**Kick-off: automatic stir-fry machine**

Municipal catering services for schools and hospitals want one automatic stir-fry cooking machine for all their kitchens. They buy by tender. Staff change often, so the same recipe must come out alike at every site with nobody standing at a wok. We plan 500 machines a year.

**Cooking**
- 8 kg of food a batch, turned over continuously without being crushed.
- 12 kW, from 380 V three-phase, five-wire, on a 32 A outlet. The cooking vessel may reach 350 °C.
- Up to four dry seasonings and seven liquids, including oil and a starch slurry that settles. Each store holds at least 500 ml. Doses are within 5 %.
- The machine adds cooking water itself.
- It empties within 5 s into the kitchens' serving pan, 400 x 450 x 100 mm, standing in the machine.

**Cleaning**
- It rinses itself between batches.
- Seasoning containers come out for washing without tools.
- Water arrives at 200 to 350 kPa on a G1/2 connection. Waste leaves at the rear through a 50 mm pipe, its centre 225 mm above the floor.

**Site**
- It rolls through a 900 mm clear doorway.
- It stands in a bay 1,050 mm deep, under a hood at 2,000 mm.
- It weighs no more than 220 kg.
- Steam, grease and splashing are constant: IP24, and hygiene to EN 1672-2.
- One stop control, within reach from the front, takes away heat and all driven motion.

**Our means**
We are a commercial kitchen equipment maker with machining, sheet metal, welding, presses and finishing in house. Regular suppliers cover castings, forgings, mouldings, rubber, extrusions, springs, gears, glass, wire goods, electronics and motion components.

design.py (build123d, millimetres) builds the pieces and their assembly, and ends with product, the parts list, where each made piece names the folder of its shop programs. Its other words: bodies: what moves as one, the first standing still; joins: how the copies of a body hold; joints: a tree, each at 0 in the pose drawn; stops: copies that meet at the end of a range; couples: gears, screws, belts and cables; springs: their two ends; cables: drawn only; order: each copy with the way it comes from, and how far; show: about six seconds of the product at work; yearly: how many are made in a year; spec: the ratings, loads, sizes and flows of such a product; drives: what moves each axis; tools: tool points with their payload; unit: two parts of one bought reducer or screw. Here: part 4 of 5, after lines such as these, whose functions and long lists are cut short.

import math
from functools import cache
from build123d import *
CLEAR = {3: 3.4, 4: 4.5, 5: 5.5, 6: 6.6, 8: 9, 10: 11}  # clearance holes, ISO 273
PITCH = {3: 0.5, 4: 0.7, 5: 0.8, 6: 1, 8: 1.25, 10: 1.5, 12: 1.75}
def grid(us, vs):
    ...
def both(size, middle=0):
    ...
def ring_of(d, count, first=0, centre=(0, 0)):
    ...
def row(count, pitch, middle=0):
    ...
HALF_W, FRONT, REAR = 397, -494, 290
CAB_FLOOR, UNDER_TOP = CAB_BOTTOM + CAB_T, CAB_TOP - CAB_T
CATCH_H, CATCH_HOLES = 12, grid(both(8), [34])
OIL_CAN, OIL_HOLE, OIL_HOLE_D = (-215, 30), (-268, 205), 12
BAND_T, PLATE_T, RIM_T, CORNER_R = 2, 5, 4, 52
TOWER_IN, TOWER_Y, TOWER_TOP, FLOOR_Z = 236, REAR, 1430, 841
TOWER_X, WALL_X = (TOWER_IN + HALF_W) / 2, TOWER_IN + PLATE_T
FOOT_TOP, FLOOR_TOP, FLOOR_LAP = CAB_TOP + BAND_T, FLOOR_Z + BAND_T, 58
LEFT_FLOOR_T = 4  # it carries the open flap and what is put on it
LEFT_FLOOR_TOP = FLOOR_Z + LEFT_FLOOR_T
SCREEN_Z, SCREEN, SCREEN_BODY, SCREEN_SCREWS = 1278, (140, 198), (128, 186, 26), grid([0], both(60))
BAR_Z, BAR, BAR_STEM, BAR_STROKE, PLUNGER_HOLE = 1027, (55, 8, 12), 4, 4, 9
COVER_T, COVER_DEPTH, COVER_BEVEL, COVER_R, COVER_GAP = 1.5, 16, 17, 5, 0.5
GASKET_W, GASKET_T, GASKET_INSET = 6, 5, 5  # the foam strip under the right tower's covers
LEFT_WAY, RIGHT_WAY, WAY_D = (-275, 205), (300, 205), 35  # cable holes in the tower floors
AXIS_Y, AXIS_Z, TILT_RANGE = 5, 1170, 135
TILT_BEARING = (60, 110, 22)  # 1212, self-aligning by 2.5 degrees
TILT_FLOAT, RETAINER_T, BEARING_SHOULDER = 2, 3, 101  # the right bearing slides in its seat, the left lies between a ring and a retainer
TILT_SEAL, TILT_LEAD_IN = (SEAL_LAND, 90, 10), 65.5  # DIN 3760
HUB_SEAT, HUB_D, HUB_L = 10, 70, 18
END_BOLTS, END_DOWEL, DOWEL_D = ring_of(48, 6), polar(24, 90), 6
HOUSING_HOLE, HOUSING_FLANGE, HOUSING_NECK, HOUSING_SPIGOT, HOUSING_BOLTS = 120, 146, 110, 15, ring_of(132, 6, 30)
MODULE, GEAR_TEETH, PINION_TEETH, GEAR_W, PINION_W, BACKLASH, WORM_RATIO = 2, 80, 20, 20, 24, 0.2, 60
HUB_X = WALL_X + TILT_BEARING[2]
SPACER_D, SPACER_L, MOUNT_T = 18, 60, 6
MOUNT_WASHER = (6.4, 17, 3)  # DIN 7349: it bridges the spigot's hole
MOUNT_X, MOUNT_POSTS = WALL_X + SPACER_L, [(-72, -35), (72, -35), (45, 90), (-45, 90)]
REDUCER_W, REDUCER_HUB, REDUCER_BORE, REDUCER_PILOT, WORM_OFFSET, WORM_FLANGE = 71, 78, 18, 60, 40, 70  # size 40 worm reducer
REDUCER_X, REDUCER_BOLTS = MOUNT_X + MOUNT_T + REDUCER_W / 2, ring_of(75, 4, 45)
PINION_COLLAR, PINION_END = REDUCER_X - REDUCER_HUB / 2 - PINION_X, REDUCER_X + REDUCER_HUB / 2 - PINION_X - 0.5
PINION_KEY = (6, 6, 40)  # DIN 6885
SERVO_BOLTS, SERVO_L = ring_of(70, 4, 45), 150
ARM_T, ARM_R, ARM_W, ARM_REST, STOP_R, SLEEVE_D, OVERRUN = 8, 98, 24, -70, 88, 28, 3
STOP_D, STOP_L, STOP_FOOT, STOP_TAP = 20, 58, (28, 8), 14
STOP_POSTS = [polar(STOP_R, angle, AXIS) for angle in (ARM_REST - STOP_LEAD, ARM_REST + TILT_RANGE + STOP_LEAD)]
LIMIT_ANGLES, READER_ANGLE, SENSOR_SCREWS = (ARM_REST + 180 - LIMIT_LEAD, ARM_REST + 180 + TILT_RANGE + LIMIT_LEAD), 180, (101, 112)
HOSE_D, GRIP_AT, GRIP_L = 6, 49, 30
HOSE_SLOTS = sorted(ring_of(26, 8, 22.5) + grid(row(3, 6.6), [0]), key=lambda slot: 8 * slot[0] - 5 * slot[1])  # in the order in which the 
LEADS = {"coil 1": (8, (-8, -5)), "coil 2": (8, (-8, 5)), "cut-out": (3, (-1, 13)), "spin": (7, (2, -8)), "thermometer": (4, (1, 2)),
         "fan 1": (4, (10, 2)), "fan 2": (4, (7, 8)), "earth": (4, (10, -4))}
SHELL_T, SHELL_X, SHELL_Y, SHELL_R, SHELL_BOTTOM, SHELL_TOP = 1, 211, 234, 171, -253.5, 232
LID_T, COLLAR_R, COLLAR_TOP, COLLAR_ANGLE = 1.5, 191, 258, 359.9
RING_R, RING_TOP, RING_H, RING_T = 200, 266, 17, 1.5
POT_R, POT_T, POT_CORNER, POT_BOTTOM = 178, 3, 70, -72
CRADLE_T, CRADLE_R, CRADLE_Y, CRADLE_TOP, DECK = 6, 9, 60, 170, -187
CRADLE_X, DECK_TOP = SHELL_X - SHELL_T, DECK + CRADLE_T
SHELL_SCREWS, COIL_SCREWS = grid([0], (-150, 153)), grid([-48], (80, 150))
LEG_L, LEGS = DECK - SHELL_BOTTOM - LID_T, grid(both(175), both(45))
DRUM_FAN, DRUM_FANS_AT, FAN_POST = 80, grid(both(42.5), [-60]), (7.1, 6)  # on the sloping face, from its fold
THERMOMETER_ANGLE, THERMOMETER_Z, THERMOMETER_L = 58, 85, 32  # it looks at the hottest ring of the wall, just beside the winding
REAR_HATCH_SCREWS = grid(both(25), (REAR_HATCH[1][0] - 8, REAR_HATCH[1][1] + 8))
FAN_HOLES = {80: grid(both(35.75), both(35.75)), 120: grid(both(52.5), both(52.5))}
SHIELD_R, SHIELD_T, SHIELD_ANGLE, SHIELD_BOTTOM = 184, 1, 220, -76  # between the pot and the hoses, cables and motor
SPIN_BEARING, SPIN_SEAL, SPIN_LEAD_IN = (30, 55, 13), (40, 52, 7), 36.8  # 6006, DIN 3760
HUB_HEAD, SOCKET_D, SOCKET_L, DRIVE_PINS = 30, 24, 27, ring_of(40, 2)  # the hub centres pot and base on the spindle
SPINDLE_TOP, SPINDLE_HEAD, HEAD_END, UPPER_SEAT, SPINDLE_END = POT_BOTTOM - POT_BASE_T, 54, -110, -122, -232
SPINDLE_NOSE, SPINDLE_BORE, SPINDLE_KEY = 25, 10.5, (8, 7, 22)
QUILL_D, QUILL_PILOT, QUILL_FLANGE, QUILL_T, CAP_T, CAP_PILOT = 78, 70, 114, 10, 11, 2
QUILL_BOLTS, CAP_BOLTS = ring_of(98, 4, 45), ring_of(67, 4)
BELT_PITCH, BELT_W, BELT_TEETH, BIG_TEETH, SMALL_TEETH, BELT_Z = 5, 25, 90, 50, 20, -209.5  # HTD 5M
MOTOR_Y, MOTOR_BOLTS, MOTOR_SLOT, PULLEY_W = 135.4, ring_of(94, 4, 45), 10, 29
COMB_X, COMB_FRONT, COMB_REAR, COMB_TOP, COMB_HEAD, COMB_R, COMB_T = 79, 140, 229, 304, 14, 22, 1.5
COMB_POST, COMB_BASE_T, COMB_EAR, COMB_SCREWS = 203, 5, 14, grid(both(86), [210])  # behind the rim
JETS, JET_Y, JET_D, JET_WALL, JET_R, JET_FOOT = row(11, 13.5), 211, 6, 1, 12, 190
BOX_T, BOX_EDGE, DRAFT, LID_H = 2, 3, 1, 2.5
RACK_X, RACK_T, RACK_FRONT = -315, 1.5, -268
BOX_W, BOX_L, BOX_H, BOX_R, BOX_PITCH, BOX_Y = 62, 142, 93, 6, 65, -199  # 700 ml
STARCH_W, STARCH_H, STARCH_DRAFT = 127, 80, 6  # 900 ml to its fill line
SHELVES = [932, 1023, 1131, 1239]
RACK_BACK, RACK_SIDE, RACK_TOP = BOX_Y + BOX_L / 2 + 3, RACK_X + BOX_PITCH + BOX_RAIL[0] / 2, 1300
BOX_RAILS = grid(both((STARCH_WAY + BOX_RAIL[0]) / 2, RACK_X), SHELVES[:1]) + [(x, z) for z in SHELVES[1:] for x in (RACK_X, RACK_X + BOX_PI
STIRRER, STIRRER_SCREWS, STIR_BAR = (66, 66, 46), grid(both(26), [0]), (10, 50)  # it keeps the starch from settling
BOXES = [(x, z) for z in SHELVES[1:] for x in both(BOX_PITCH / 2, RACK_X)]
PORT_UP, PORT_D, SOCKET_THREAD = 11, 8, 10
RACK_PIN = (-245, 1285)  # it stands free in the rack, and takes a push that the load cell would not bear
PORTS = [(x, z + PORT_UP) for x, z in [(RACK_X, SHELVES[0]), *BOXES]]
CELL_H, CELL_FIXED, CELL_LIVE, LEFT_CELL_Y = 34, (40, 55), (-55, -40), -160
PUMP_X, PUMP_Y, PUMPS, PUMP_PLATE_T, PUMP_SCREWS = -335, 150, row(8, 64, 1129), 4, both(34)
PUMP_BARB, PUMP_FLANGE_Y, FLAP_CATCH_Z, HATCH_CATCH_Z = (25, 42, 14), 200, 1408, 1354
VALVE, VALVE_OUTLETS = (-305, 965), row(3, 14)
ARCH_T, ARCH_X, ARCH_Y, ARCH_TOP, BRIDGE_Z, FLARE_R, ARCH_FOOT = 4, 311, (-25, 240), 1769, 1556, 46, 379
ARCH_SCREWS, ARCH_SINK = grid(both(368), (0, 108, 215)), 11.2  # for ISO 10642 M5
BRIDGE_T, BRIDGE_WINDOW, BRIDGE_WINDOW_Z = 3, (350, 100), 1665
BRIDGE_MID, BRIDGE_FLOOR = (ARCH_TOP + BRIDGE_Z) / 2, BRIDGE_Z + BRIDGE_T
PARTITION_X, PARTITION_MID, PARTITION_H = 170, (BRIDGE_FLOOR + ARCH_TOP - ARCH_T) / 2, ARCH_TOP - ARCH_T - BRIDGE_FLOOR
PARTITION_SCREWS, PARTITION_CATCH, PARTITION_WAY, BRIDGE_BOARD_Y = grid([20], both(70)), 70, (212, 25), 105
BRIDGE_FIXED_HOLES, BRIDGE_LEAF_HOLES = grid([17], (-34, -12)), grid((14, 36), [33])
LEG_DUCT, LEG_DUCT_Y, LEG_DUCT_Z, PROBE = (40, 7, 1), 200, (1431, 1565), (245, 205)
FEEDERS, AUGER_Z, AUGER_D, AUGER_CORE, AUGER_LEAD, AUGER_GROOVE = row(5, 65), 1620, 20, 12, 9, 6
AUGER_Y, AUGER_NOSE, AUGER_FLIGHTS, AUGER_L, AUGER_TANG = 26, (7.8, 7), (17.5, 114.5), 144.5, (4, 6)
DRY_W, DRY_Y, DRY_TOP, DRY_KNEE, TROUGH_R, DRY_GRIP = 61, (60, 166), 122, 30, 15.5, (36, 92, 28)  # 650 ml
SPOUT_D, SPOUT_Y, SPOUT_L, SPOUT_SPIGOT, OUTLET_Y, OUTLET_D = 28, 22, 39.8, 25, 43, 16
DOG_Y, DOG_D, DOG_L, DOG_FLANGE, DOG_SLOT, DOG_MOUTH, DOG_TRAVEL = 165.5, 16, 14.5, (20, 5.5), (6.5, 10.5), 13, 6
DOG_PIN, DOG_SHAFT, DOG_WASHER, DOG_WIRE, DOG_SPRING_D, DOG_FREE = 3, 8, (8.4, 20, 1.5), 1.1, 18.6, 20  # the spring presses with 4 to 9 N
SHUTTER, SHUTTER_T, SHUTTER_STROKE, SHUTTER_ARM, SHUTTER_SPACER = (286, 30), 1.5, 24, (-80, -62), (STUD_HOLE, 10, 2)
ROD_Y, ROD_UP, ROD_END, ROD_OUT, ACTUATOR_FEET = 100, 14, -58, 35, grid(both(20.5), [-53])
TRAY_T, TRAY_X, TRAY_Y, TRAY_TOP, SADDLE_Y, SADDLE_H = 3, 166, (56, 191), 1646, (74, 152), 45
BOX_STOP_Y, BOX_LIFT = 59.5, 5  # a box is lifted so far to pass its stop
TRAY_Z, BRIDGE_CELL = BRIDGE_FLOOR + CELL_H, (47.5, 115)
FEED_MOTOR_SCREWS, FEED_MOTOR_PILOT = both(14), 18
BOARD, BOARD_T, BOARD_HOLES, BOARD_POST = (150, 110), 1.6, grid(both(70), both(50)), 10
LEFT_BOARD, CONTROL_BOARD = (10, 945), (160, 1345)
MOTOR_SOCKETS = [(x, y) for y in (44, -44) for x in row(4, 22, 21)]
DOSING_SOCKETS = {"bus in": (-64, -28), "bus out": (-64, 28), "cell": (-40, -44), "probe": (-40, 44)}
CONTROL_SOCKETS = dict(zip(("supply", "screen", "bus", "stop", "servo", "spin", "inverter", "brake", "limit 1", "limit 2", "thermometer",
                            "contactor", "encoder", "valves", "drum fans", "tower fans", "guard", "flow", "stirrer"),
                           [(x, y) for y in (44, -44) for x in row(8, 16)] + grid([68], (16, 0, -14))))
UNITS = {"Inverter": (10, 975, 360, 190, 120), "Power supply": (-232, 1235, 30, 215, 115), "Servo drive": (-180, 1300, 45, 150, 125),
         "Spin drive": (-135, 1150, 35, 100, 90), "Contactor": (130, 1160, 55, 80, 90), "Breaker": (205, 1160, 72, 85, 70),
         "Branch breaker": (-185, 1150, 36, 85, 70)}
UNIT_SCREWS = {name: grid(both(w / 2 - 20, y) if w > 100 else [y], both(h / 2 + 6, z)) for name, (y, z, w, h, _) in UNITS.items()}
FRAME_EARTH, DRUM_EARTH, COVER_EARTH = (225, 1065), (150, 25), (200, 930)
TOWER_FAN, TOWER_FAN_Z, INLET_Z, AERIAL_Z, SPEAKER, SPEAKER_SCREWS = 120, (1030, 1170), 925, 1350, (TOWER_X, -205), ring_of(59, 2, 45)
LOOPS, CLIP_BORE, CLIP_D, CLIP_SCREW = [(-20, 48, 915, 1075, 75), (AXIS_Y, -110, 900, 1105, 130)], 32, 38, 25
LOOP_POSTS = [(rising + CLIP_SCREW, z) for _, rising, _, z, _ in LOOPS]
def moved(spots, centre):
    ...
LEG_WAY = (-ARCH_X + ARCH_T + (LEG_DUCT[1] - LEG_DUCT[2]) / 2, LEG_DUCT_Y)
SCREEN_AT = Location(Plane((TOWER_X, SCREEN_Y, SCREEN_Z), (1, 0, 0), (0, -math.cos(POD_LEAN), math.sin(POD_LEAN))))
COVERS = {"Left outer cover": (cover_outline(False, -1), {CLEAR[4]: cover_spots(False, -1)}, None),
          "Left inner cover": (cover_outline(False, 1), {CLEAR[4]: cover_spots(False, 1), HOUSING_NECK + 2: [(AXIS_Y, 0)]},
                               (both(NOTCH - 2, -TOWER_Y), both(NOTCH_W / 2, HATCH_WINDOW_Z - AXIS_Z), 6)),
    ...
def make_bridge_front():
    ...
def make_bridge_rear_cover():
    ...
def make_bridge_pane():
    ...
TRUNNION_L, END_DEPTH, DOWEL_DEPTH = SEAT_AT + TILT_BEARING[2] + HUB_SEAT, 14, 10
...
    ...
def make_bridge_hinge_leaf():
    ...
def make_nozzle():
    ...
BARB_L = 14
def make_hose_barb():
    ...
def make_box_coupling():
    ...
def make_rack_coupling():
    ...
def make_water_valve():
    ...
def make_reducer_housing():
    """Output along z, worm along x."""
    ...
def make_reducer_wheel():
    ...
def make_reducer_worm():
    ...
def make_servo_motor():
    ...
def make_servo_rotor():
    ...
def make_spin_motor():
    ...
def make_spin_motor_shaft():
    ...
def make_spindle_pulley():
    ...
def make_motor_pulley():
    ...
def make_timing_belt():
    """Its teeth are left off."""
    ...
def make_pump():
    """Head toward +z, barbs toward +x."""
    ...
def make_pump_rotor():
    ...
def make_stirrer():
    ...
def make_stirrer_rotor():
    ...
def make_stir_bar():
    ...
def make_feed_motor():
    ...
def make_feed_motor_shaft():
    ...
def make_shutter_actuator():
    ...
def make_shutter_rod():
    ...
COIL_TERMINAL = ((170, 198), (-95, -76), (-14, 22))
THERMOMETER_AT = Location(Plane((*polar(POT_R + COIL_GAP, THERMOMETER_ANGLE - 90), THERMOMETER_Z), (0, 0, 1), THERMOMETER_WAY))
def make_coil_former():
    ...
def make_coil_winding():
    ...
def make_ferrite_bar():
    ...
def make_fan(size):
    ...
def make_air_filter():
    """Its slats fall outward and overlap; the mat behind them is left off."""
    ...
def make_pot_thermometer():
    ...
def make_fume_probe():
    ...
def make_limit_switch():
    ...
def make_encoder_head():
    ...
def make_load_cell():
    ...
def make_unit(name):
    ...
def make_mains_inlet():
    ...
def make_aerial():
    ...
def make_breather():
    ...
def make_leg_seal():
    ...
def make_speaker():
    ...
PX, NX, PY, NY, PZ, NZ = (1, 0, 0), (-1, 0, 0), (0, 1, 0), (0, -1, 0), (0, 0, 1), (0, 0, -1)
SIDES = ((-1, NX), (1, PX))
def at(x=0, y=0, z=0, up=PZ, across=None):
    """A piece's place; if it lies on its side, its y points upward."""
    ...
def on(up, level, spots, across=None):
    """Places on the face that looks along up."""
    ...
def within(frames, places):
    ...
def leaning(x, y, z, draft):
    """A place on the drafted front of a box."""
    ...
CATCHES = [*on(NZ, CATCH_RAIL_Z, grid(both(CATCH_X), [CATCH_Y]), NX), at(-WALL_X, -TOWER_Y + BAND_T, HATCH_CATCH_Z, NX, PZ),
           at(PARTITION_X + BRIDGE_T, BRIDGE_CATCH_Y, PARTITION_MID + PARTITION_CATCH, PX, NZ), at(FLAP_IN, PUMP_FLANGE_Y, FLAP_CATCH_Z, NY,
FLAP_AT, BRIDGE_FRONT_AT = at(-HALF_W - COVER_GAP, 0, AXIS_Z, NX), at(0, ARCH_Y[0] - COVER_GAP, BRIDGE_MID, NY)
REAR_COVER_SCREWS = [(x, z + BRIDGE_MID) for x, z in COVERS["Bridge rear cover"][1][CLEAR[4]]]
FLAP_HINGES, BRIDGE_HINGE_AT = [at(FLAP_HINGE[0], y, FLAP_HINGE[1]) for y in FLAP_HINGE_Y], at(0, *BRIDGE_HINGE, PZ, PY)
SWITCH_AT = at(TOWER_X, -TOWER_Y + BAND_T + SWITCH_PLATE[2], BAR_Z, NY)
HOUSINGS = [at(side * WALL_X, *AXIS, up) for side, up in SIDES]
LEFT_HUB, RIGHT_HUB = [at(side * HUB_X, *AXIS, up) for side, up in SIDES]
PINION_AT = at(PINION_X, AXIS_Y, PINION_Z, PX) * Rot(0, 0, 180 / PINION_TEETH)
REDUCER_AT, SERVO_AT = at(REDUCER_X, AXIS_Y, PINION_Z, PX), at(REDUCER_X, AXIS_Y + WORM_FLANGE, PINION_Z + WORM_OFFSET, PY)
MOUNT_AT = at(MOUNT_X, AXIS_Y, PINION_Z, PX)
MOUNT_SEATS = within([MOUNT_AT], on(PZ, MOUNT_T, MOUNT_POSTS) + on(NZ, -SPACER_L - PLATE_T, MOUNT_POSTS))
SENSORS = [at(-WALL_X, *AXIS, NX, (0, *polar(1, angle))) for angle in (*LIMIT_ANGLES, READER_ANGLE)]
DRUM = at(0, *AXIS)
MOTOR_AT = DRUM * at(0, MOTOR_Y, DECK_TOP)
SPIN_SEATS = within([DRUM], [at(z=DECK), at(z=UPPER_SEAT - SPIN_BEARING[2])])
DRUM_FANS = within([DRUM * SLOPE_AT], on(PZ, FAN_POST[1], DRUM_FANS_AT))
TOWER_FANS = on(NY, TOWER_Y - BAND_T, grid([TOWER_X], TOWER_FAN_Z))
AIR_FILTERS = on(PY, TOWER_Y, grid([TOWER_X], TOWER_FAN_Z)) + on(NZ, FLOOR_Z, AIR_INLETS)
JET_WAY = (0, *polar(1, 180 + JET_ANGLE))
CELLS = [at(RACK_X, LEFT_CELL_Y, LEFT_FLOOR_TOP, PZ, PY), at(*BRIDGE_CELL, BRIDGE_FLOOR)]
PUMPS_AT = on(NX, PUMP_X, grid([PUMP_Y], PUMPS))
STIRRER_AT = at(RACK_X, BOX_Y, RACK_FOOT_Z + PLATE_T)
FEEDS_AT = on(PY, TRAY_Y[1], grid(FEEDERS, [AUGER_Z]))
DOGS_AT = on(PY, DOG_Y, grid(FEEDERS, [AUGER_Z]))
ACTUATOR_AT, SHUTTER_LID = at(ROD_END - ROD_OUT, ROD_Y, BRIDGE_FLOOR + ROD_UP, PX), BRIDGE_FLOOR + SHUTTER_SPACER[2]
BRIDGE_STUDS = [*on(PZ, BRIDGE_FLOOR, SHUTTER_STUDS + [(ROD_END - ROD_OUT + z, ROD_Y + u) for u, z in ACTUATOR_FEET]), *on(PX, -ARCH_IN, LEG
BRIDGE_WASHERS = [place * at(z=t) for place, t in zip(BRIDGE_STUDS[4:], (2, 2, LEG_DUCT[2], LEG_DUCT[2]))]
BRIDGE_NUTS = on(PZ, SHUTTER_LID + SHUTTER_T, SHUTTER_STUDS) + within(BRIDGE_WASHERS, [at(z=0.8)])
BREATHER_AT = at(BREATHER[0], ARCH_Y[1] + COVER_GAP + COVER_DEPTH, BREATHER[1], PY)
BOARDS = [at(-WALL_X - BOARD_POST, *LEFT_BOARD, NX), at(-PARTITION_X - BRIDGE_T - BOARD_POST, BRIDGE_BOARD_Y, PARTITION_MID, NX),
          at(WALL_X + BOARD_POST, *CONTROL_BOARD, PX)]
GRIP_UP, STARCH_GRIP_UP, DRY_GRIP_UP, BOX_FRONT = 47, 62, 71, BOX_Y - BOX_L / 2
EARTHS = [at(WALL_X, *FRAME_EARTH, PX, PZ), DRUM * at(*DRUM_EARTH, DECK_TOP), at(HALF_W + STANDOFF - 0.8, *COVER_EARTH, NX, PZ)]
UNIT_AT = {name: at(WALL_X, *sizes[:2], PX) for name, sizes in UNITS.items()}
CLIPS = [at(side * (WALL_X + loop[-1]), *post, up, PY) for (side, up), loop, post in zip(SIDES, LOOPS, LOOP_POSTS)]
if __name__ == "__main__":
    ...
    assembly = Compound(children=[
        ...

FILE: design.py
        *[at(x) * make_cover_gasket() for x in (TOWER_IN - GASKET_T / 2, HALF_W + GASKET_T / 2)],  # Cover gasket
        *[p * make_tilt_housing() for p in HOUSINGS],  # Tilt housing
        HOUSINGS[0] * at(z=-TILT_FLOAT) * make_locating_ring(),  # Locating ring-1
        HOUSINGS[0] * at(z=HOUSING_T) * make_bearing_retainer(),  # Bearing retainer-1
        *[p * make_cap_screw(5, 30) for housing, t in zip(HOUSINGS, (RETAINER_T, 0)) for p in within([housing], on(PZ, HOUSING_T + t, HOUSING_BOLTS))],  # Housing screw
        *[p * at(z=TILT_SEAL[2] - HOUSING_SPIGOT, up=NZ) * make_lip_seal(*TILT_SEAL) for p in HOUSINGS],  # Tilt seal
        *[p * make_bearing_ring(*TILT_BEARING, False) for p in HOUSINGS],  # Tilt bearing outer ring
        *[p * make_bearing_ring(*TILT_BEARING, True) for p in HOUSINGS],  # Tilt bearing inner ring
        RIGHT_HUB * make_tilt_gear(),  # Tilt gear-1
        *[p * make_cap_screw(6, 20) for p in within([RIGHT_HUB], on(PZ, HUB_L, END_BOLTS))],  # Gear screw
        LEFT_HUB * make_stop_hub(),  # Stop hub-1
        LEFT_HUB * at(z=HUB_L) * make_stop_arm(),  # Stop arm-1
        *[p * make_cap_screw(6, 25) for p in within([LEFT_HUB], on(PZ, HUB_L + ARM_T, END_BOLTS))],  # Arm screw
        LEFT_HUB * at(z=4) * make_ring(HUB_D + 0.06, 90, 10),  # Encoder ring-1
        SENSORS[2] * make_encoder_head(),  # Encoder head-1
        *[p * make_limit_switch() for p in SENSORS[:2]],  # Limit switch
        *[p * make_cap_screw(3, 12) for p in within(SENSORS, on(PZ, 8, grid(SENSOR_SCREWS, [0])))],  # Sensor screw
        *[p * make_spacer_post() for p in within([MOUNT_AT], on(PZ, -SPACER_L, MOUNT_POSTS))],  # Spacer post
        *[p * make_stop_post() for p in on(NX, -WALL_X, STOP_POSTS)],  # Stop post
        *[p * make_ring(STOP_D - 0.5, SLEEVE_D, 24) for p in on(NX, -HUB_X - HUB_L + 8, STOP_POSTS)],  # Stop sleeve
        *[p * make_cap_screw(8, 16) for p in on(PX, -TOWER_IN, STOP_POSTS)],  # Stop post screw
        MOUNT_AT * make_reducer_plate(),  # Reducer plate-1
        *[p * make_washer(*MOUNT_WASHER) for p in MOUNT_SEATS],  # Mount washer
        *[p * at(z=MOUNT_WASHER[2]) * make_cap_screw(6, 16) for p in MOUNT_SEATS],  # Mount screw
        REDUCER_AT * make_reducer_housing(),  # Reducer housing-1
        REDUCER_AT * Rot(0, 0, 180 / PINION_TEETH) * make_reducer_wheel(),  # Reducer wheel-1
        SERVO_AT * make_reducer_worm(),  # Reducer worm-1
        *[p * make_cap_screw(6, 16) for p in within([MOUNT_AT], on(NZ, 0, REDUCER_BOLTS))],  # Reducer screw
        PINION_AT * make_tilt_pinion(),  # Tilt pinion-1
        PINION_AT * at(REDUCER_BORE / 2 - 3.5, 0, PINION_KEY_AT) * make_key(*PINION_KEY),  # Pinion key-1
        PINION_AT * at(z=PINION_END + 0.5) * make_ring(CLEAR[6], 24, 2),  # Pinion washer-1
        PINION_AT * at(z=PINION_END + 2.5) * make_cap_screw(6, 16),  # Pinion screw-1
        SERVO_AT * make_servo_motor(),  # Servo motor-1
        SERVO_AT * make_servo_rotor(),  # Servo rotor-1
        *[p * make_cap_screw(5, 16) for p in within([SERVO_AT], on(PZ, 7, SERVO_BOLTS))],  # Servo screw
        DRUM * make_cradle(),  # Cradle-1
        DRUM * make_drum_shell(),  # Drum shell-1
        DRUM * at(z=SHELL_TOP - LID_T) * make_drum_top(),  # Drum top-1
        DRUM * at(z=SHELL_TOP) * Rot(0, 0, 90) * make_drum_collar(),  # Drum collar-1
        DRUM * at(z=SHIELD_BOTTOM) * Rot(0, 0, 90 - SHIELD_ANGLE / 2) * make_heat_shield(),  # Heat shield-1
        DRUM * at(z=SHIELD_BOTTOM - SHIELD_T) * make_shield_floor(),  # Shield floor-1
        DRUM * make_drum_bottom(),  # Drum bottom-1
        *[DRUM * p * make_button_screw(5, 8) for side, up in SIDES for p in on(up, side * SHELL_X, SHELL_SCREWS)],  # Shell screw
        *[DRUM * p * make_standoff(4, LEG_L, 5) for p in on(NZ, DECK, LEGS)],  # Bottom standoff
        *[DRUM * p * make_button_screw(4, 8) for p in on(NZ, SHELL_BOTTOM, LEGS)],  # Bottom screw
        *[p * make_fan(DRUM_FAN) for p in DRUM_FANS],  # Drum fan
        *[p * make_button_screw(4, 30) for p in within(DRUM_FANS, on(PZ, 25, FAN_HOLES[DRUM_FAN]))],  # Drum fan screw
        *[p * make_washer(4, *FAN_POST) for p in within([DRUM * SLOPE_AT], on(PZ, 0, FAN_POSTS))],  # Fan standoff
        DRUM * SLOPE_AT * at(z=LID_T) * make_filter_mat(),  # Filter mat-1
        DRUM * make_rear_hatch(),  # Rear hatch-1
        *[DRUM * p * make_clinch_nut(4) for p in on(NY, SHELL_Y - SHELL_T, REAR_HATCH_SCREWS)],  # Hatch nut
        *[DRUM * p * make_button_screw(4, 8) for p in on(PY, SHELL_Y + SHELL_T, REAR_HATCH_SCREWS)],  # Hatch screw
        DRUM * make_coil_former(),  # Coil former-1
        DRUM * make_coil_winding(),  # Coil winding-1
        *[DRUM * Rot(0, 0, angle) * make_ferrite_bar() for angle in row(5, 20)],  # Ferrite bar
        *[DRUM * p * make_cap_screw(5, 10) for side, up in SIDES for p in on(up, -side * (CRADLE_X - CRADLE_T - 5), COIL_SCREWS)],  # Coil screw
        DRUM * THERMOMETER_AT * make_pot_thermometer(),  # Pot thermometer-1
        DRUM * make_spindle_housing(),  # Spindle housing-1
        *[DRUM * p * make_cap_screw(6, 16) for p in on(PZ, DECK_TOP + QUILL_T, QUILL_BOLTS)],  # Spindle housing screw
        *[p * make_bearing_ring(*SPIN_BEARING, False) for p in SPIN_SEATS],  # Spin bearing outer ring
        *[p * make_bearing_ring(*SPIN_BEARING, True) for p in SPIN_SEATS],  # Spin bearing inner ring
        DRUM * at(z=DECK + SPIN_BEARING[2]) * make_outer_sleeve(),  # Outer sleeve-1
        DRUM * at(z=DECK + SPIN_BEARING[2]) * make_inner_sleeve(),  # Inner sleeve-1
        DRUM * at(z=UPPER_SEAT) * make_seal_cap(),  # Seal cap-1
        DRUM * at(z=UPPER_SEAT + CAP_T - SPIN_SEAL[2]) * make_lip_seal(*SPIN_SEAL),  # Spin seal-1
        *[DRUM * p * make_cap_screw(4, 18) for p in on(PZ, UPPER_SEAT + CAP_T, CAP_BOLTS)],  # Cap screw
        DRUM * make_spindle(),  # Spindle-1
        *[DRUM * p * make_pin(DOWEL_D, 16) for p in on(PZ, SPINDLE_TOP - DOWEL_DEPTH, DRIVE_PINS)],  # Drive pin
        DRUM * at(SPINDLE_NOSE / 2 - 4, 0, SPINDLE_KEY_AT) * make_key(*SPINDLE_KEY),  # Spindle key-1
        DRUM * at(z=BELT_Z) * make_spindle_pulley(),  # Spindle pulley-1
        DRUM * at(z=NUT_AT, up=NZ) * make_lock_nut(),  # Lock nut-1
        DRUM * at(z=SPINDLE_END, up=NZ) * make_spring_washer(10.2, 16, 2.5),  # Draw bolt washer-1
        DRUM * at(z=SPINDLE_END - 2.5, up=NZ) * make_cap_screw(10, 140),  # Draw bolt-1
        MOTOR_AT * make_spin_motor(),  # Spin motor-1
        MOTOR_AT * make_spin_motor_shaft(),  # Spin motor shaft-1
        *[DRUM * p * make_washer(6.4, 12, 1.6) for p in on(NZ, DECK, MOTOR_SPOTS)],  # Motor washer
        *[DRUM * p * make_cap_screw(6, 18) for p in on(NZ, DECK - 1.6, MOTOR_SPOTS)],  # Spin motor screw
        DRUM * at(0, MOTOR_Y, BELT_Z) * make_motor_pulley(),  # Motor pulley-1
        DRUM * at(0, MOTOR_Y + 12, DECK - 4, PY) * make_set_screw(4, 6),  # Pulley set screw-1
        DRUM * at(z=BELT_Z) * make_timing_belt(),  # Timing belt-1
        DRUM * at(z=POT_BOTTOM + POT_T) * make_pot(),  # Pot-1
        DRUM * at(z=POT_BOTTOM) * make_pot_base(),  # Pot base-1
        DRUM * at(z=POT_BOTTOM) * make_pot_hub(),  # Pot hub-1
        DRUM * at(z=RING_TOP - RING_T, up=NZ) * make_rim_ring(),  # Rim ring-1
        DRUM * at(POT_BORE) * make_stirring_blade(),  # Stirring blade-1
        DRUM * at(z=SHELL_TOP) * make_comb_base(),  # Comb base-1
        DRUM * make_comb_hood(),  # Comb hood-1
        *[DRUM * at(x) * make_comb_cheek() for x in both(COMB_X - COMB_T / 2)],  # Comb cheek
        *[DRUM * at(x) * make_jet_tube() for x in JETS],  # Jet tube
        *[DRUM * at(x, *JET_PATH[-1], JET_WAY) * make_nozzle() for x in JETS],  # Nozzle
        *[DRUM * at(x, JET_Y, JET_FOOT) * make_hose_barb() for x in JETS],  # Hose barb
        *[DRUM * p * make_clinch_nut(4) for p in on(NZ, SHELL_TOP - LID_T, COMB_SCREWS)],  # Comb nut
        *[DRUM * p * make_button_screw(4, 10) for p in on(PZ, SHELL_TOP + COMB_BASE_T, COMB_SCREWS)],  # Comb screw
        *[p * make_load_cell() for p in CELLS],  # Load cell
        *[p * make_button_screw(5, 12) for cell, t in zip(CELLS, (LEFT_FLOOR_T, BRIDGE_T)) for p in within([cell], on(NZ, -t, grid(CELL_FIXED, [0])))],  # Cell base screw
        *[p * make_button_screw(5, 35) for p in within(CELLS, on(NZ, 6, grid(CELL_LIVE, [0])))],  # Cell load screw
        at() * make_box_rack(),  # Box rack-1
        *[at(z=z) * make_shelf() for z in SHELVES],  # Shelf
        at(RACK_X, LEFT_CELL_Y, RACK_FOOT_Z) * make_rack_foot(),  # Rack foot-1
        *[at(x, RACK_BACK - 3, z) * make_box_rail() for x, z in BOX_RAILS],  # Box rail
        STIRRER_AT * make_stirrer(),  # Stirrer-1
        STIRRER_AT * make_stirrer_rotor(),  # Stirrer rotor-1
        *[p * make_cap_screw(4, 12) for p in within([STIRRER_AT], on(NZ, -PLATE_T, STIRRER_SCREWS))],  # Stirrer screw
        at(RACK_X, BOX_Y, SHELVES[0] + BOX_T + STIR_BAR[0] / 2, PX) * make_stir_bar(),  # Stir bar-1
        *[p * make_rack_coupling() for p in on(PY, RACK_BACK, PORTS)],  # Rack coupling
        *[p * make_nut(SOCKET_THREAD, 14, 5) for p in on(PY, RACK_BACK + RACK_T, PORTS)],  # Coupling nut
        at(-TOWER_IN, *RACK_PIN, NX) * make_pin(DOWEL_D, 14),  # Rack pin-1
        *[p * make_box_coupling() for p in on(PY, RACK_BACK, PORTS)],  # Box coupling
        *[at(x, BOX_Y, z) * make_liquid_box() for x, z in BOXES],  # Liquid box
        *[at(x, BOX_Y, z + BOX_H) * make_liquid_lid() for x, z in BOXES],  # Liquid lid
        *[leaning(x, BOX_FRONT + LEAN * (BOX_H - GRIP_UP), z + GRIP_UP, DRAFT) * make_liquid_grip() for x, z in BOXES],  # Liquid grip
        at(RACK_X, BOX_Y, SHELVES[0]) * make_starch_box(),  # Starch box-1
        at(RACK_X, BOX_Y, SHELVES[0] + STARCH_H) * make_starch_lid(),  # Starch lid-1
        leaning(RACK_X, BOX_FRONT + math.tan(math.radians(STARCH_DRAFT)) * (STARCH_H - STARCH_GRIP_UP), SHELVES[0] + STARCH_GRIP_UP, STARCH_DRAFT) * make_starch_grip(),  # Starch grip-1
        *[p * make_pump() for p in PUMPS_AT],  # Pump
        *[p * make_pump_rotor() for p in PUMPS_AT],  # Pump rotor

        *[p * make_cap_screw(4, 8) for p in within(PUMPS_AT, on(PZ, 3, grid(PUMP_SCREWS, [0])))],  # Pump screw
        at(VALVE[0], TOWER_Y - BAND_T, VALVE[1], PY) * make_water_valve(),  # Water valve-1
        at(VALVE[0], TOWER_Y, VALVE[1], PY) * make_nut(21, 27, 5),  # Valve nut-1
        at() * make_bridge_arch(),  # Bridge arch-1
        at() * make_bridge_floor(),  # Bridge floor-1
        *[p * make_partition() for p in (at(-PARTITION_X, 0, PARTITION_MID, NZ, NX), at(PARTITION_X, 0, PARTITION_MID))],  # Partition
        *[at(side * PARTITION_X, PARTITION_WAY[0], PARTITION_MID, up) * make_cable_bush(21, PARTITION_WAY[1], 4) for side, up in SIDES],  # Partition bush
        *[p * make_clinch_nut(4) for p in on(NY, ARCH_Y[1] - BRIDGE_T, REAR_COVER_SCREWS)],  # Partition nut
        *[p * make_clinch_nut(3) for p in within(BOARDS[1:2], on(NZ, -BOARD_POST - BRIDGE_T, BOARD_HOLES))],  # Board nut
        *[p * make_clinch_nut(3) for p in within(CATCHES[3:4], on(NZ, -BRIDGE_T, CATCH_HOLES))],  # Catch nut
        at(-ARCH_IN, LEG_DUCT_Y) * make_leg_duct(),  # Leg duct-1
        at(-ARCH_IN, LEG_DUCT_Y, LEG_DUCT_Z[1] + 1) * make_leg_seal(),  # Leg seal-1
        *[p * make_weld_stud(4) for p in BRIDGE_STUDS],  # Bridge stud
        *[p * make_washer(4.3, 9, 0.8) for p in BRIDGE_WASHERS],  # Bridge washer
        *[p * make_nut(4, 7, 3.2) for p in BRIDGE_NUTS],  # Bridge nut
        at(z=BRIDGE_FLOOR) * make_shutter(),  # Shutter-1
        *[p * make_washer(*SHUTTER_SPACER) for p in BRIDGE_STUDS[:4]],  # Shutter spacer
        at(z=SHUTTER_LID) * make_shutter_cover(),  # Shutter cover-1
        *[at(x, OUTLET_Y, SHUTTER_LID) * make_chute() for x in FEEDERS],  # Chute
        ACTUATOR_AT * make_shutter_actuator(),  # Shutter actuator-1
        ACTUATOR_AT * make_shutter_rod(),  # Shutter rod-1
        ACTUATOR_AT * at(z=ROD_OUT + SHUTTER_T) * make_nut(4, 7, 5),  # Rod nut-1
        BREATHER_AT * make_breather(),  # Breather-1
        BREATHER_AT * at(z=-COVER_T, up=NZ) * make_nut(12, 17, 4),  # Breather nut-1
        *[p * make_countersunk_screw(5, 10) for p in on(PZ, TOWER_TOP + ARCH_T, ARCH_SCREWS)],  # Arch screw
        *[p * make_clinch_nut(5) for p in on(NZ, TOWER_TOP - BAND_T, ARCH_SCREWS)],  # Arch nut
        BRIDGE_FRONT_AT * make_bridge_front(),  # Bridge front-1
        at(0, BRIDGE_SKIN, BRIDGE_WINDOW_Z, PY) * make_bridge_pane(),  # Bridge pane-1
        at(0, ARCH_Y[1] + COVER_GAP, BRIDGE_MID, PY) * make_bridge_rear_cover(),  # Bridge rear cover-1
        BRIDGE_HINGE_AT * make_bridge_hinge_base(),  # Bridge hinge base-1
        BRIDGE_HINGE_AT * make_bridge_hinge_leaf(),  # Bridge hinge leaf-1
        *[p * make_button_screw(4, 8) for p in within([BRIDGE_HINGE_AT], on(NZ, 0, BRIDGE_FIXED_HOLES))],  # Bridge hinge screw
        at(*PROBE, BRIDGE_Z) * make_fume_probe(),  # Fume probe-1
        at(*PROBE, BRIDGE_FLOOR) * make_nut(12, 17, 4),  # Probe nut-1
        at() * make_dry_tray(),  # Dry tray-1
        *[p * make_clinch_nut(5) for p in within(CELLS[1:], on(PZ, CELL_H + TRAY_T, grid(CELL_LIVE, [0])))],  # Tray nut
        *[at(0, y, AUGER_Z) * make_saddle() for y in SADDLE_Y],  # Saddle
        at(0, BOX_STOP_Y, AUGER_Z) * make_box_stop(),  # Box stop-1
        *[p * make_feed_motor() for p in FEEDS_AT],  # Feed motor
        *[p * make_feed_motor_shaft() for p in FEEDS_AT],  # Feed motor shaft
        *[p * make_drive_dog() for p in DOGS_AT],  # Drive dog
        *[p * at(z=DOG_FLANGE[1]) * make_dog_spring() for p in DOGS_AT],  # Dog spring
        *[p * at(z=DOG_SEAT) * make_washer(*DOG_WASHER) for p in DOGS_AT],  # Dog washer
        *[p * at(0, -DOG_D / 2, DOG_PIN_AT, PY) * make_pin(DOG_PIN, DOG_D) for p in DOGS_AT],  # Dog pin
        *[p * make_cap_screw(3, 8) for p in within(FEEDS_AT, on(NZ, -TRAY_T, grid(FEED_MOTOR_SCREWS, [0])))],  # Feed motor screw
        *[at(x, 0, AUGER_Z) * make_dry_box() for x in FEEDERS],  # Dry box
        *[at(x, sum(DRY_Y) / 2, AUGER_Z + DRY_TOP) * make_dry_lid() for x in FEEDERS],  # Dry lid
        *[leaning(x, DRY_Y[0] + LEAN * (DRY_TOP - DRY_GRIP_UP), AUGER_Z + DRY_GRIP_UP, DRAFT) * make_dry_grip() for x in FEEDERS],  # Dry grip
        *[at(x, SPOUT_Y, AUGER_Z, PY, PX) * make_spout() for x in FEEDERS],  # Spout
        *[at(x, AUGER_Y, AUGER_Z, PY) * make_auger() for x in FEEDERS],  # Auger
        *[p * make_dosing_board() for p in BOARDS[:2]],  # Dosing board
        BOARDS[2] * make_control_board(),  # Control board-1
        *[p * make_standoff(3, BOARD_POST, 5) for p in within(BOARDS, on(PZ, -BOARD_POST, BOARD_HOLES))],  # Board standoff
        *[p * make_cap_screw(3, 6) for p in within(BOARDS, on(PZ, BOARD_T, BOARD_HOLES))],  # Board screw
        UNIT_AT["Inverter"] * make_unit("Inverter"),  # Inverter-1
        UNIT_AT["Power supply"] * make_unit("Power supply"),  # Power supply-1
        UNIT_AT["Servo drive"] * make_unit("Servo drive"),  # Servo drive-1
        UNIT_AT["Spin drive"] * make_unit("Spin drive"),  # Spin drive-1
        UNIT_AT["Contactor"] * make_unit("Contactor"),  # Contactor-1
        UNIT_AT["Breaker"] * make_unit("Breaker"),  # Breaker-1
        UNIT_AT["Branch breaker"] * make_unit("Branch breaker"),  # Branch breaker-1
        *[p * make_cap_screw(4, 8) for spots in UNIT_SCREWS.values() for p in on(PX, WALL_X + 2, spots)],  # Unit screw
        *[p * make_earth_lug() for p in EARTHS],  # Earth lug
        *[p * at(z=1) * make_spring_washer(5.1, 9.2, 1.2) for p in EARTHS],  # Earth washer
        *[p * at(z=2.2) * make_cap_screw(5, 8) for p in EARTHS[:2]],  # Earth screw
        EARTHS[2] * at(z=-0.8) * make_weld_stud(5),  # Earth stud-1
        EARTHS[2] * at(z=2.2) * make_nut(5, 8, 4.7),  # Earth nut-1
        *[p * make_fan(TOWER_FAN) for p in TOWER_FANS],  # Tower fan
        *[p * make_button_screw(4, 35) for p in within(TOWER_FANS, on(PZ, 25, FAN_HOLES[TOWER_FAN]))],  # Tower fan screw
        *[p * make_air_filter() for p in AIR_FILTERS],  # Air filter
        *[p * make_button_screw(4, 10) for p in within(AIR_FILTERS[2:], on(NZ, -BAND_T, FAN_HOLES[TOWER_FAN]))],  # Filter screw
        at(TOWER_X, TOWER_Y, INLET_Z, PY) * make_mains_inlet(),  # Mains inlet-1
        at(TOWER_X, TOWER_Y - BAND_T, INLET_Z, NY) * make_nut(32, 38, 5),  # Inlet nut-1
        at(TOWER_X, TOWER_Y, AERIAL_Z, PY) * make_aerial(),  # Aerial-1
        at(TOWER_X, TOWER_Y - BAND_T, AERIAL_Z, NY) * make_nut(6, 10, 3),  # Aerial nut-1
        at(*SPEAKER, FLOOR_TOP) * make_speaker(),  # Speaker-1
        *[p * make_clinch_nut(3) for p in on(NZ, FLOOR_Z, moved(SPEAKER_SCREWS, SPEAKER))],  # Speaker nut
        *[p * make_cap_screw(3, 6) for p in on(PZ, FLOOR_TOP + 2, moved(SPEAKER_SCREWS, SPEAKER))],  # Speaker screw
        at(-WALL_X, *LOOP_POSTS[0], NX) * make_standoff(6, LOOPS[0][-1], PLATE_T),  # Hose post-1
        at(WALL_X, *LOOP_POSTS[1], PX) * make_standoff(6, LOOPS[1][-1], PLATE_T),  # Cable post-1
        *[p * make_loop_clip() for p in CLIPS],  # Loop clip
        *[p * at(z=2) * make_cap_screw(6, 12) for p in CLIPS],  # Clip screw
    ])


# ---- Hoses and cables
# Hoses are 6 x 4 food silicone, braided for the water, each held on its barb by an ear clip; the clips are left off
# Cables inside the drum have silicone insulation
# Hoses and cables leave the trunnions in hanging loops, which take up the tilt by bending
# Rails
#   380 V three-phase, 24 A: Mains inlet - Breaker (C32, 30 mA) - Contactor - Inverter (12 kW, 19 A), 4 mm2
#   220 V: Contactor - 3 x 4 mm2 - Branch breaker (C10) - Servo drive (8.4 A peak) and Spin drive (3 A peak), each 3 x 1 mm2
#   220 V: Breaker - 3 x 4 mm2 - Branch breaker (C10) - Power supply, 3 x 1 mm2
#   24 V, 14.6 A: Power supply - Control board - fuse 12 A - stop relay 16 A - bus (2 x 1.25 mm2 and an RS-485 pair) - both Dosing boards,
#   7.6 A with all 14 steppers at work; up the bridge's leg the bus is a flat cable, 7 x 4
#   24 V: Control board - fuse 5 A - screen, fans, sensors and the stop loop, 3 A
#   5 V, 1 A: a regulator on each board
#   Earth, 4 mm2: the Breaker's terminal - lugs on the frame, on the cradle and on the right outer cover; the Spin motor's cable earths the drum a second time;
#   cabinet and bridge are bonded through the bare threads and seats of their bolts
# Loads and sensors, each on a cable of its own
#   Coil winding: Inverter, two litz leads and a pair for its thermistor and cut-out, through the right trunnion
#   Servo motor: Servo drive, power and encoder cables; its brake: Control board, "brake", 0.3 A
#   Spin motor with its Hall sensors: Spin drive, through the right trunnion
#   Pumps 1 to 8: left Dosing board, channels 1 to 8, 1.2 A
#   Feed motors 1 to 5: bridge Dosing board, channels 1 to 5, 1 A; Shutter actuator: its channel 6, 0.6 A
#   Load cells: "cell" of the Dosing board beside each; Fume probe: "probe" of the bridge Dosing board
#   Encoder head, Limit switches, Stirrer, Water valve (3 x 0.2 A) and its flow meter: Control board, through the cross duct
#   Pot thermometer and Drum fans: Control board, through the right trunnion; Tower fans, Touch screen: Control board
#   Speaker and Aerial: Touch screen
#   Stop switch and Flap catch: their contacts lie in series with the Contactor's coil, the stop relay, the brake, the valves and the Stirrer
HOSE, FLEX, SIGNAL, LITZ, EARTH = "white rubber", "black rubber", "grey plastic", "orange plastic", "green plastic"
PLUG_H, GRIP_X = BOARD_T + 7, CRADLE_X + GRIP_AT + GRIP_L


def cable(d, finish, points, in_drum=()):
    """A run through corner points, bent at 3.3 diameters; it may go on through points of the drum."""
    stops = [("frame", Vector(*p)) for p in points] + [("drum", Vector(*p) + DRUM.position) for p in in_drum]
    legs = [q - p for (_, p), (_, q) in zip(stops, stops[1:])]
    through = [(*stops[0], legs[0])]
    for (body, p), a, b in zip(stops[1:], legs, legs[1:]):
        reach = 3.3 * d * math.tan(math.radians(a.get_angle(b)) / 2)
        through += [(body, p - a.normalized() * reach, a), (body, p + b.normalized() * reach, b)] if reach > 0.5 else [(body, p, a)] * (body == "drum")
    through.append((*stops[-1], legs[-1]))
    return {"d": d, "finish": finish, "through": [[body, [round(c, 1) for c in p], [round(c, 3) for c in way.normalized()]] for body, p, way in through]}


def shifted(point, **to):
    return tuple(to.get(name, c) for name, c in zip("xyz", point))


def socket(board_at, spot):
    return tuple((board_at * at(*spot, PLUG_H)).position)


def terminal(name, aside, end):
    """A point on the lower (-1) or upper (1) terminal strip of a unit."""
    y, z, _, high, deep = UNITS[name]
    return WALL_X + deep - (0 if name == "Inverter" else 6), y + aside, z + end * (high / 2 - 12)


def hop(start, lane, end):
    """Out to the plane x = lane, across, and in again."""
    return [start, shifted(start, x=lane), shifted(end, x=lane), end]


def control(name, lane):
    """From a socket of the Control board out to the plane x = lane; those of the lower row pass under the servo motor."""
    p = socket(BOARDS[2], CONTROL_SOCKETS[name])
    under = [shifted(p, x=285), shifted(p, x=285, z=1255)] if p[2] < CONTROL_BOARD[1] else []
    return [p, *under, shifted([p, *under][-1], x=lane)]


def into(end, lane):
    return [shifted(end, x=lane), end]


DUCT_WAYS = {"bus": (0, -8), "valves": (0, -1.5), "limit 1": (3, 3.5), "limit 2": (-3, 3.5), "encoder": (-6, -1.5), "guard": (-3, 8.5), "flow": (3, 8.5), "stirrer": (6, -1.5)}


def across(name):
    """From the Control board down the right tower, along the cross duct, to below the left floor."""
    (u, v), start = DUCT_WAYS[name], socket(BOARDS[2], CONTROL_SOCKETS[name])
    lane, (x, y) = 304 if name == "bus" else 301 - 4 * list(DUCT_WAYS).index(name), moved([(u, v)], RIGHT_WAY)[0]
    return [start, shifted(start, x=lane), (lane, start[1], 1262), (lane, 252, 1225), (lane, 252, 935), (x, y, 875), (x, y, 815 - u), (LEFT_WAY[0] - 5 - u, y, 815 - u)]


def loop(k, slot):
    """One line of a bundle, from the level of its clip down through the loop and up to its way in the grip."""
    (falling, rising, bottom, clip, post), (u, v), side = LOOPS[k], slot, SIDES[k][0]
    x, low = side * (WALL_X + post + CLIP_D / 2 + v), bottom + math.copysign(1, rising - falling) * u
    return [(x, rising - u, clip), (x, rising - u, low), (x, falling + u, low), (x, AXIS_Y + u, AXIS_Z + v)]


def pump_hose(start, slot):
    """From a pump to the bundle, which the lowest joins at its bottom."""
    run = loop(0, slot)
    return [start, shifted(start, y=BARB_Y - 22), *(run[2:] if start[2] < run[1][2] + 30 else [shifted(run[0], z=start[2]), *run[1:]])]


def hose_to_jet(slot):
    """Inside the drum: from the grip round the back of the heat shield, and up to a jet tube; the highest goes to the nearest."""
    k = sorted(HOSE_SLOTS, key=lambda other: (-round(other[1], 1), other[0])).index(slot)
    x, z = JETS[k], JET_FOOT - BARB_L - 24 - 8 * k
    return [(-GRIP_X, *slot), (-191, *slot), (-191, 85, 70 - 8 * k), (-135, 162, z), *[(-55, JET_Y, z)] * (x > -25), (x, JET_Y, z), (x, JET_Y, JET_FOOT - BARB_L)]


BARB_X, BARB_Y = PUMP_X - PUMP_BARB[0], PUMP_Y - PUMP_BARB[1]
SUCTION, DELIVERY = ([(BARB_X, BARB_Y, z + side * PUMP_BARB[2]) for z in PUMPS] for side in (-1, 1))
HOSES = [
    cable(HOSE_D, HOSE, [(OIL_CAN[0], OIL_CAN[1] + 50, CAB_FLOOR + 285), (OIL_CAN[0], OIL_CAN[1] + 50, 600), (*OIL_HOLE, 720), (*OIL_HOLE, 873), (OIL_HOLE[0], 70, 873),
                         shifted(SUCTION[0], y=70), SUCTION[0]]),
    *[cable(HOSE_D, HOSE, [(x, RACK_BACK + 22, z), (x, RACK_BACK + 43, z), *[(-335, RACK_BACK + 46, z)] * (x > RACK_X),
                          (-380, -30, (z + end[2]) / 2), (-380, 50, end[2]), shifted(end, y=90), end])
      for (x, z), end in zip(PORTS, SUCTION[1:])],
    *[cable(HOSE_D, HOSE, pump_hose(start, slot), hose_to_jet(slot)) for start, slot in zip(DELIVERY, HOSE_SLOTS)],
    *[cable(HOSE_D, "blue rubber", [(VALVE[0] + x, TOWER_Y - 18, VALVE[1] + 54), (VALVE[0] + x, TOWER_Y - 18, 1385 + 7 * k), (VALVE[0] + x, 100, 1385 + 7 * k),
                                    shifted(loop(0, slot)[0], z=1385 + 7 * k), *loop(0, slot)[1:]], hose_to_jet(slot))
      for k, (x, slot) in enumerate(zip(VALVE_OUTLETS, HOSE_SLOTS[8:]))],
]

LEFT_PLUGS, BRIDGE_PLUGS = ({name: socket(place, spot) for name, spot in [*DOSING_SOCKETS.items(), *enumerate(MOTOR_SOCKETS)]} for place in BOARDS[:2])
BRIDGE_SLOTS = ring_of(12, 7, 90, (PARTITION_WAY[0], PARTITION_MID))
FEED_PLUG, FLAP_CONTACT = (TRAY_Y[1] + 44, AUGER_Z + 21), tuple((CATCHES[4] * at(0, 39, CATCH_H / 2)).position)
ACTUATOR_PLUG = tuple((ACTUATOR_AT * at(ROD_UP, 5, -60)).position)
DOSING_CABLES = [
    *[cable(4, SIGNAL, [LEFT_PLUGS[7 - k], shifted(LEFT_PLUGS[7 - k], x=-280 - 4.5 * (k % 4)), *[(-280 - 4.5 * (k % 4), 100, 998), (-268, 94 + 4 * k, 1050), (-268, 94 + 4 * k, z - 30)] * (k > 3),
                        (-266, PUMP_Y - 10, z), (PUMP_X + 48, PUMP_Y - 10, z)]) for k, z in enumerate(PUMPS)],
    cable(3, SIGNAL, [(RACK_X, LEFT_CELL_Y + 65, LEFT_FLOOR_TOP + CELL_H / 2), (RACK_X, LEFT_PLUGS["cell"][1], LEFT_FLOOR_TOP + CELL_H / 2), *into(LEFT_PLUGS["cell"], -290)]),
    cable(4, FLEX, [*into(LEFT_PLUGS["bus out"], -312)[::-1], (-279, 135, 1001), (-279, LEG_DUCT_Y, 1001), (-279, LEG_DUCT_Y, 1320), (*LEG_WAY, 1370), (*LEG_WAY, 1650),
                    *into(BRIDGE_PLUGS["bus in"], -235)]),
    *[cable(4, SIGNAL, [*hop(BRIDGE_PLUGS[k], -212 - 5 * k, (-160, *slot)), (x, FEED_PLUG[0], slot[1] + 5), (x, *FEED_PLUG)]) for k, (x, slot) in enumerate(zip(FEEDERS, BRIDGE_SLOTS))],
    cable(3, SIGNAL, [(BRIDGE_CELL[0] + 65, BRIDGE_CELL[1], BRIDGE_FLOOR + 17), (140, BRIDGE_CELL[1], BRIDGE_FLOOR + 17), (140, BRIDGE_SLOTS[5][0], BRIDGE_FLOOR + 17),
                      (-159, BRIDGE_SLOTS[5][0], BRIDGE_FLOOR + 17), *hop((-159, *BRIDGE_SLOTS[5]), -208, BRIDGE_PLUGS["cell"])]),
    cable(4, SIGNAL, [*hop(BRIDGE_PLUGS[5], -243, (-156, PARTITION_WAY[0], PARTITION_MID)), (-156, PARTITION_WAY[0], ACTUATOR_PLUG[2]), shifted(ACTUATOR_PLUG, y=150), ACTUATOR_PLUG]),
    cable(3, SIGNAL, [(*PROBE, BRIDGE_Z + 18), (*PROBE, BRIDGE_SLOTS[6][1]), *hop((200, *BRIDGE_SLOTS[6]), -208, BRIDGE_PLUGS["probe"])]),
]


def sensor_lead(k, way):
    """Up the left tower and in to a tilt sensor."""
    end, near = (tuple((SENSORS[k] * at(*spot, 5)).position) for spot in (((106, -9), (106, -140)) if k == 2 else ((118, 0), (138, 0))))
    return [shifted(way[-1], z=1033), *([(-252, 110, near[2])], [], [(-256, 60, 1026)])[k], near, end]


BUS, VALVE_LEAD, *SENSOR_LEADS, GUARD_LEAD, FLOW_LEAD, STIRRER_LEAD = map(across, DUCT_WAYS)
SERVO_PLUGS = [tuple((SERVO_AT * at(x, 44, z)).position) for x, z in ((4, 80), (-5, 80), (0, 132))]
SCREEN_PLUGS = [[tuple((SCREEN_AT * at(45, y, -SCREEN_BODY[2] - out)).position) for out in (0, 22)] for y in (30, -60, 55)]
FRAME_LUG, DRUM_LUG, COVER_LUG = ([tuple((place * at(x, 0, 3)).position) for x in (19, 38)] for place in (EARTHS[0], at(*DRUM_EARTH, DECK_TOP), EARTHS[2]))
TOWER_CABLES = [
    cable(12, FLEX, [(TOWER_X, TOWER_Y - 14, INLET_Z), (TOWER_X, 222, INLET_Z), (380, 222, 1020), *into(terminal("Breaker", 10, -1), 380)]),
    cable(12, FLEX, hop(terminal("Breaker", 15, 1), 372, terminal("Contactor", -5, 1))),
    cable(12, FLEX, hop(terminal("Contactor", 12, -1), 402, terminal("Inverter", 160, 0.7))),
    cable(10, FLEX, hop(terminal("Contactor", -12, -1), 360, terminal("Branch breaker", 8, -1))),
    cable(10, FLEX, hop(terminal("Breaker", -22, -1), 348, terminal("Branch breaker", -8, -1))),
    cable(7, FLEX, hop(terminal("Branch breaker", 2, 1), 392, terminal("Servo drive", -8, -1))),
    cable(7, FLEX, hop(terminal("Branch breaker", 10, 1), 366, terminal("Spin drive", 6, -1))),
    cable(7, FLEX, hop(terminal("Branch breaker", -8, 1), 384, terminal("Power supply", 0, -1))),
    cable(4, EARTH, [*COVER_LUG, (404, 50, 990), (404, 240, 1050), *into(terminal("Breaker", 22, -1), 404)]),
    cable(4, EARTH, [*FRAME_LUG, (330, FRAME_EARTH[0] + 8, 1095), *into(terminal("Breaker", 28, -1), 330)]),
    cable(8, FLEX, control("supply", 384) + into(terminal("Power supply", 0, 1), 384)),
    cable(5, SIGNAL, control("screen", 392) + [shifted(SCREEN_PLUGS[0][1], x=392, y=-240), *SCREEN_PLUGS[0][::-1]]),
    cable(5, SIGNAL, control("stop", 408) + [(408, -140, 1230), (408, -215, BAR_Z + 40), (TOWER_X, -215, BAR_Z), tuple((SWITCH_AT * at(z=-39)).position)]),
    cable(5, SIGNAL, control("servo", 404) + into(terminal("Servo drive", 8, -1), 404)),
    cable(5, SIGNAL, control("spin", 395) + into(terminal("Spin drive", 6, 1), 395)),
    cable(5, SIGNAL, control("inverter", 406) + into(terminal("Inverter", 120, 0.7), 406)),
    cable(4, SIGNAL, control("contactor", 350) + into(terminal("Contactor", 18, 1), 350)),
    cable(4, SIGNAL, control("brake", 300) + [shifted(SERVO_PLUGS[1], z=1389), SERVO_PLUGS[1]]),
    *[cable(d, finish, [*hop(terminal("Servo drive", aside, 1), lane, shifted(plug, z=z)), plug])
      for d, finish, aside, lane, z, plug in ((7, LITZ, -8, 396, 1405, SERVO_PLUGS[0]), (5, SIGNAL, 8, 388, 1410, SERVO_PLUGS[2]))],
    *[cable(4, FLEX, control("tower fans", 0)[:3] + [(TOWER_X + 50, 244, 1255), (TOWER_X + 50, 244, z + 42), (TOWER_X + 50, TOWER_Y - BAND_T - 25, z + 42)]) for z in TOWER_FAN_Z],
    cable(4, FLEX, [(*SPEAKER, FLOOR_TOP + 24), (*SPEAKER, 900), (362, -265, 980), (362, -265, 1170), *SCREEN_PLUGS[1][::-1]]),
    cable(3, FLEX, [(TOWER_X, TOWER_Y - 9, AERIAL_Z), (TOWER_X, 255, AERIAL_Z), (TOWER_X, 235, 1415), (362, -225, 1415), *SCREEN_PLUGS[2][::-1]]),
    cable(8, FLEX, [*BUS, shifted(BUS[-1], z=937), (-279, 135, 937), *into(LEFT_PLUGS["bus in"], -312)]),
    cable(5, SIGNAL, [*VALVE_LEAD, shifted(VALVE_LEAD[-1], z=875), (VALVE[0], 195, 905), (VALVE[0], 195, VALVE[1]), (VALVE[0], TOWER_Y - BAND_T - 64, VALVE[1])]),
    *[cable(4, SIGNAL, way + sensor_lead(k, way)) for k, way in enumerate(SENSOR_LEADS)],
    cable(4, SIGNAL, [*GUARD_LEAD, shifted(GUARD_LEAD[-1], z=FLAP_CATCH_Z + 6), (-277, 88, FLAP_CATCH_Z + 6), shifted(FLAP_CONTACT, x=-340, y=88), shifted(FLAP_CONTACT, x=-340), FLAP_CONTACT]),
    cable(4, SIGNAL, [*FLOW_LEAD, shifted(FLOW_LEAD[-1], z=890), (VALVE[0] + 15, TOWER_Y - 24, 890), (VALVE[0] + 15, TOWER_Y - 24, VALVE[1] - 40)]),
    cable(4, FLEX, [*STIRRER_LEAD, shifted(STIRRER_LEAD[-1], z=862), (RACK_X + 22, -90, 862), (RACK_X + 22, -130, 905), (RACK_X + 22, BOX_Y + STIRRER[1] / 2, 905)]),
]

GAP_X, COIL_PLUG = 192, COIL_TERMINAL[1][1]  # between the heat shield and the cradle's arm


def drum_cable(name, finish, start, level, onward):
    """From the right tower over to its clip at that level, through the loop and the grip, and on inside the drum."""
    d, slot = LEADS[name]
    run = loop(1, slot)
    return cable(d, finish, [*start, shifted(run[0], z=level), *run[1:]], [(GRIP_X, *slot), (GAP_X, *slot), *onward])


def lane_of(name):
    return loop(1, LEADS[name][1])[0][0]


INVERTER_TOP = UNITS["Inverter"][1] + UNITS["Inverter"][3] / 2
THERMOMETER_LEAD = [tuple((THERMOMETER_AT * at(drop, 0, THERMOMETER_L + out)).position) for drop, out in ((-43, 13.5), (0, 13.5), (0, 0))]
FAN_LEADS = [[tuple((SLOPE_AT * at(x, y + DRUM_FAN / 2 + out, FAN_POST[1] + 14)).position) for out in (26 - 5 * k, 0)] for k, (x, y) in enumerate(DRUM_FANS_AT)]
DRUM_CABLES = [
    *[drum_cable(name, finish, [(x, y, INVERTER_TOP), (x, y, level)], level, [(GAP_X, COIL_PLUG, LEADS[name][1][1])])
      for name, finish, x, y, level in (("coil 1", LITZ, 322, -72, 1158), ("coil 2", LITZ, 322, -58, 1170), ("cut-out", SIGNAL, 334, -45, 1180))],
    drum_cable("spin", FLEX, into(terminal("Spin drive", -6, 1), lane_of("spin"))[::-1], 1150, [(GAP_X, 2, -111), (120, MOTOR_Y, -111), (46, MOTOR_Y, -111)]),
    drum_cable("thermometer", SIGNAL, [*control("thermometer", lane_of("thermometer")), (lane_of("thermometer"), 80, 1198)], 1198, [(197, -60, 42), *THERMOMETER_LEAD]),
    *[drum_cable(name, FLEX, [*control("drum fans", lane_of(name)), (lane_of(name), 80, 1208)], 1208, [(GAP_X, -12 - 5 * k, -130), (160, -80 - 5 * k, -150), (160, -80 - 5 * k, fan[0][2]), *fan])
      for k, (name, fan) in enumerate(zip(("fan 1", "fan 2"), FAN_LEADS))],
    drum_cable("earth", EARTH, [*into(terminal("Breaker", -28, 1), 345)[::-1], (345, 165, 1215), (lane_of("earth"), 80, 1208)], 1208, DRUM_LUG[::-1]),
]
CABLES = HOSES + DOSING_CABLES + TOWER_CABLES + DRUM_CABLES
# ---- Pieces
STAINLESS, STEEL, ALUMINIUM, BAR_ALUMINIUM = "stainless steel 304", "mild steel S235", "aluminium 5052-H32", "aluminium 6061-T6"
GREY, DARK, SATIN, BRIGHT, BLACK = "#6b6d70 paint", "#26282a paint", "#707275 paint", "stainless steel", "black plastic"
SMOKED = "#8b9094 plastic"
PIECES, COUNT = {}, {}


def made(name, count, material, finish, **more):
    PIECES[name], COUNT[name] = {"folder": name.lower().replace(" ", "_"), "material": material, "finish": finish, **more}, count


def standard(name, count, size, finish=BRIGHT, material=STAINLESS):
    PIECES[name], COUNT[name] = {"bought": size, "material": material, "finish": finish}, count


def bought(name, count, what, material, finish, grams, *threads, **more):
    PIECES[name], COUNT[name] = {"bought": what, "material": material, "finish": finish, "grams": grams, **more}, count
    if threads:
        PIECES[name]["threads"] = [thread for group in threads for thread in group]


def tapped(d, span, spots=CENTRE, axis="Z", male=False, pitch=None):
    k = "XYZ".index(axis)
    return [{"male": male, "d": d, "pitch": pitch or PITCH[d], "from": [*s[:k], span[0], *s[k:]], "to": [*s[:k], span[1], *s[k:]]} for s in spots]


def threaded(d, span, pitch=None):
    return tapped(d, span, male=True, pitch=pitch)


for name in ("Cabinet shell", "Cabinet top", "Left door", "Right door"):
    made(name, 1, STAINLESS, GREY)
for name, count in (("Cabinet floor", 1), ("Sink", 1), ("Residue basket", 1), ("Drain pipe", 1), ("Bumper handle", 1), ("Top rail", 2), ("Corner post", 4),
                    ("Sill", 1), ("Cradle", 1), ("Trunnion", 2), ("Rim ring", 1), ("Jet tube", 11), ("Box rack", 1), ("Shelf", 4),
                    ("Rack foot", 1), ("Screen clamp", 1), ("Stop bar", 1), ("Basket runner", 2), ("Floor beam", 2), ("Handle rail", 2),
                    ("Heat shield", 1), ("Shield floor", 1), ("Dish rack", 1), ("Catch rail", 1), ("Box rail", 8), ("Shutter", 1), ("Shutter cover", 1), ("Chute", 5)):
    made(name, count, STAINLESS, BRIGHT)

for name, count in (("Castor pad", 4), ("Pivot plate", 4), ("Comb base", 1), ("Comb hood", 1), ("Comb cheek", 2)):
    made(name, count, STAINLESS, DARK)
for name in ("Drum shell", "Drum top", "Drum collar", "Drum bottom", "Rear hatch"):
    made(name, 1, STAINLESS, SATIN)
for name, count in (("Left band", 1), ("Right band", 1), ("Left floor", 1), ("Right floor", 1), ("Left frame plate", 1), ("Right frame plate", 1), ("Rim plate", 1),
                    ("Pump plate", 1), ("Cross duct", 1), ("Splash lip", 1), ("Flap frame", 1), ("Tower door", 1), ("Frame lug", 2), ("Door lug", 2), ("Switch plate", 1),
                    ("Drip roof", 1)):
    made(name, count, STEEL, GREY)
for name, count in (*((cover_name, 1) for cover_name in COVERS), ("Bridge arch", 1), ("Bridge floor", 1), ("Leg duct", 1)):
    made(name, count, ALUMINIUM, GREY)
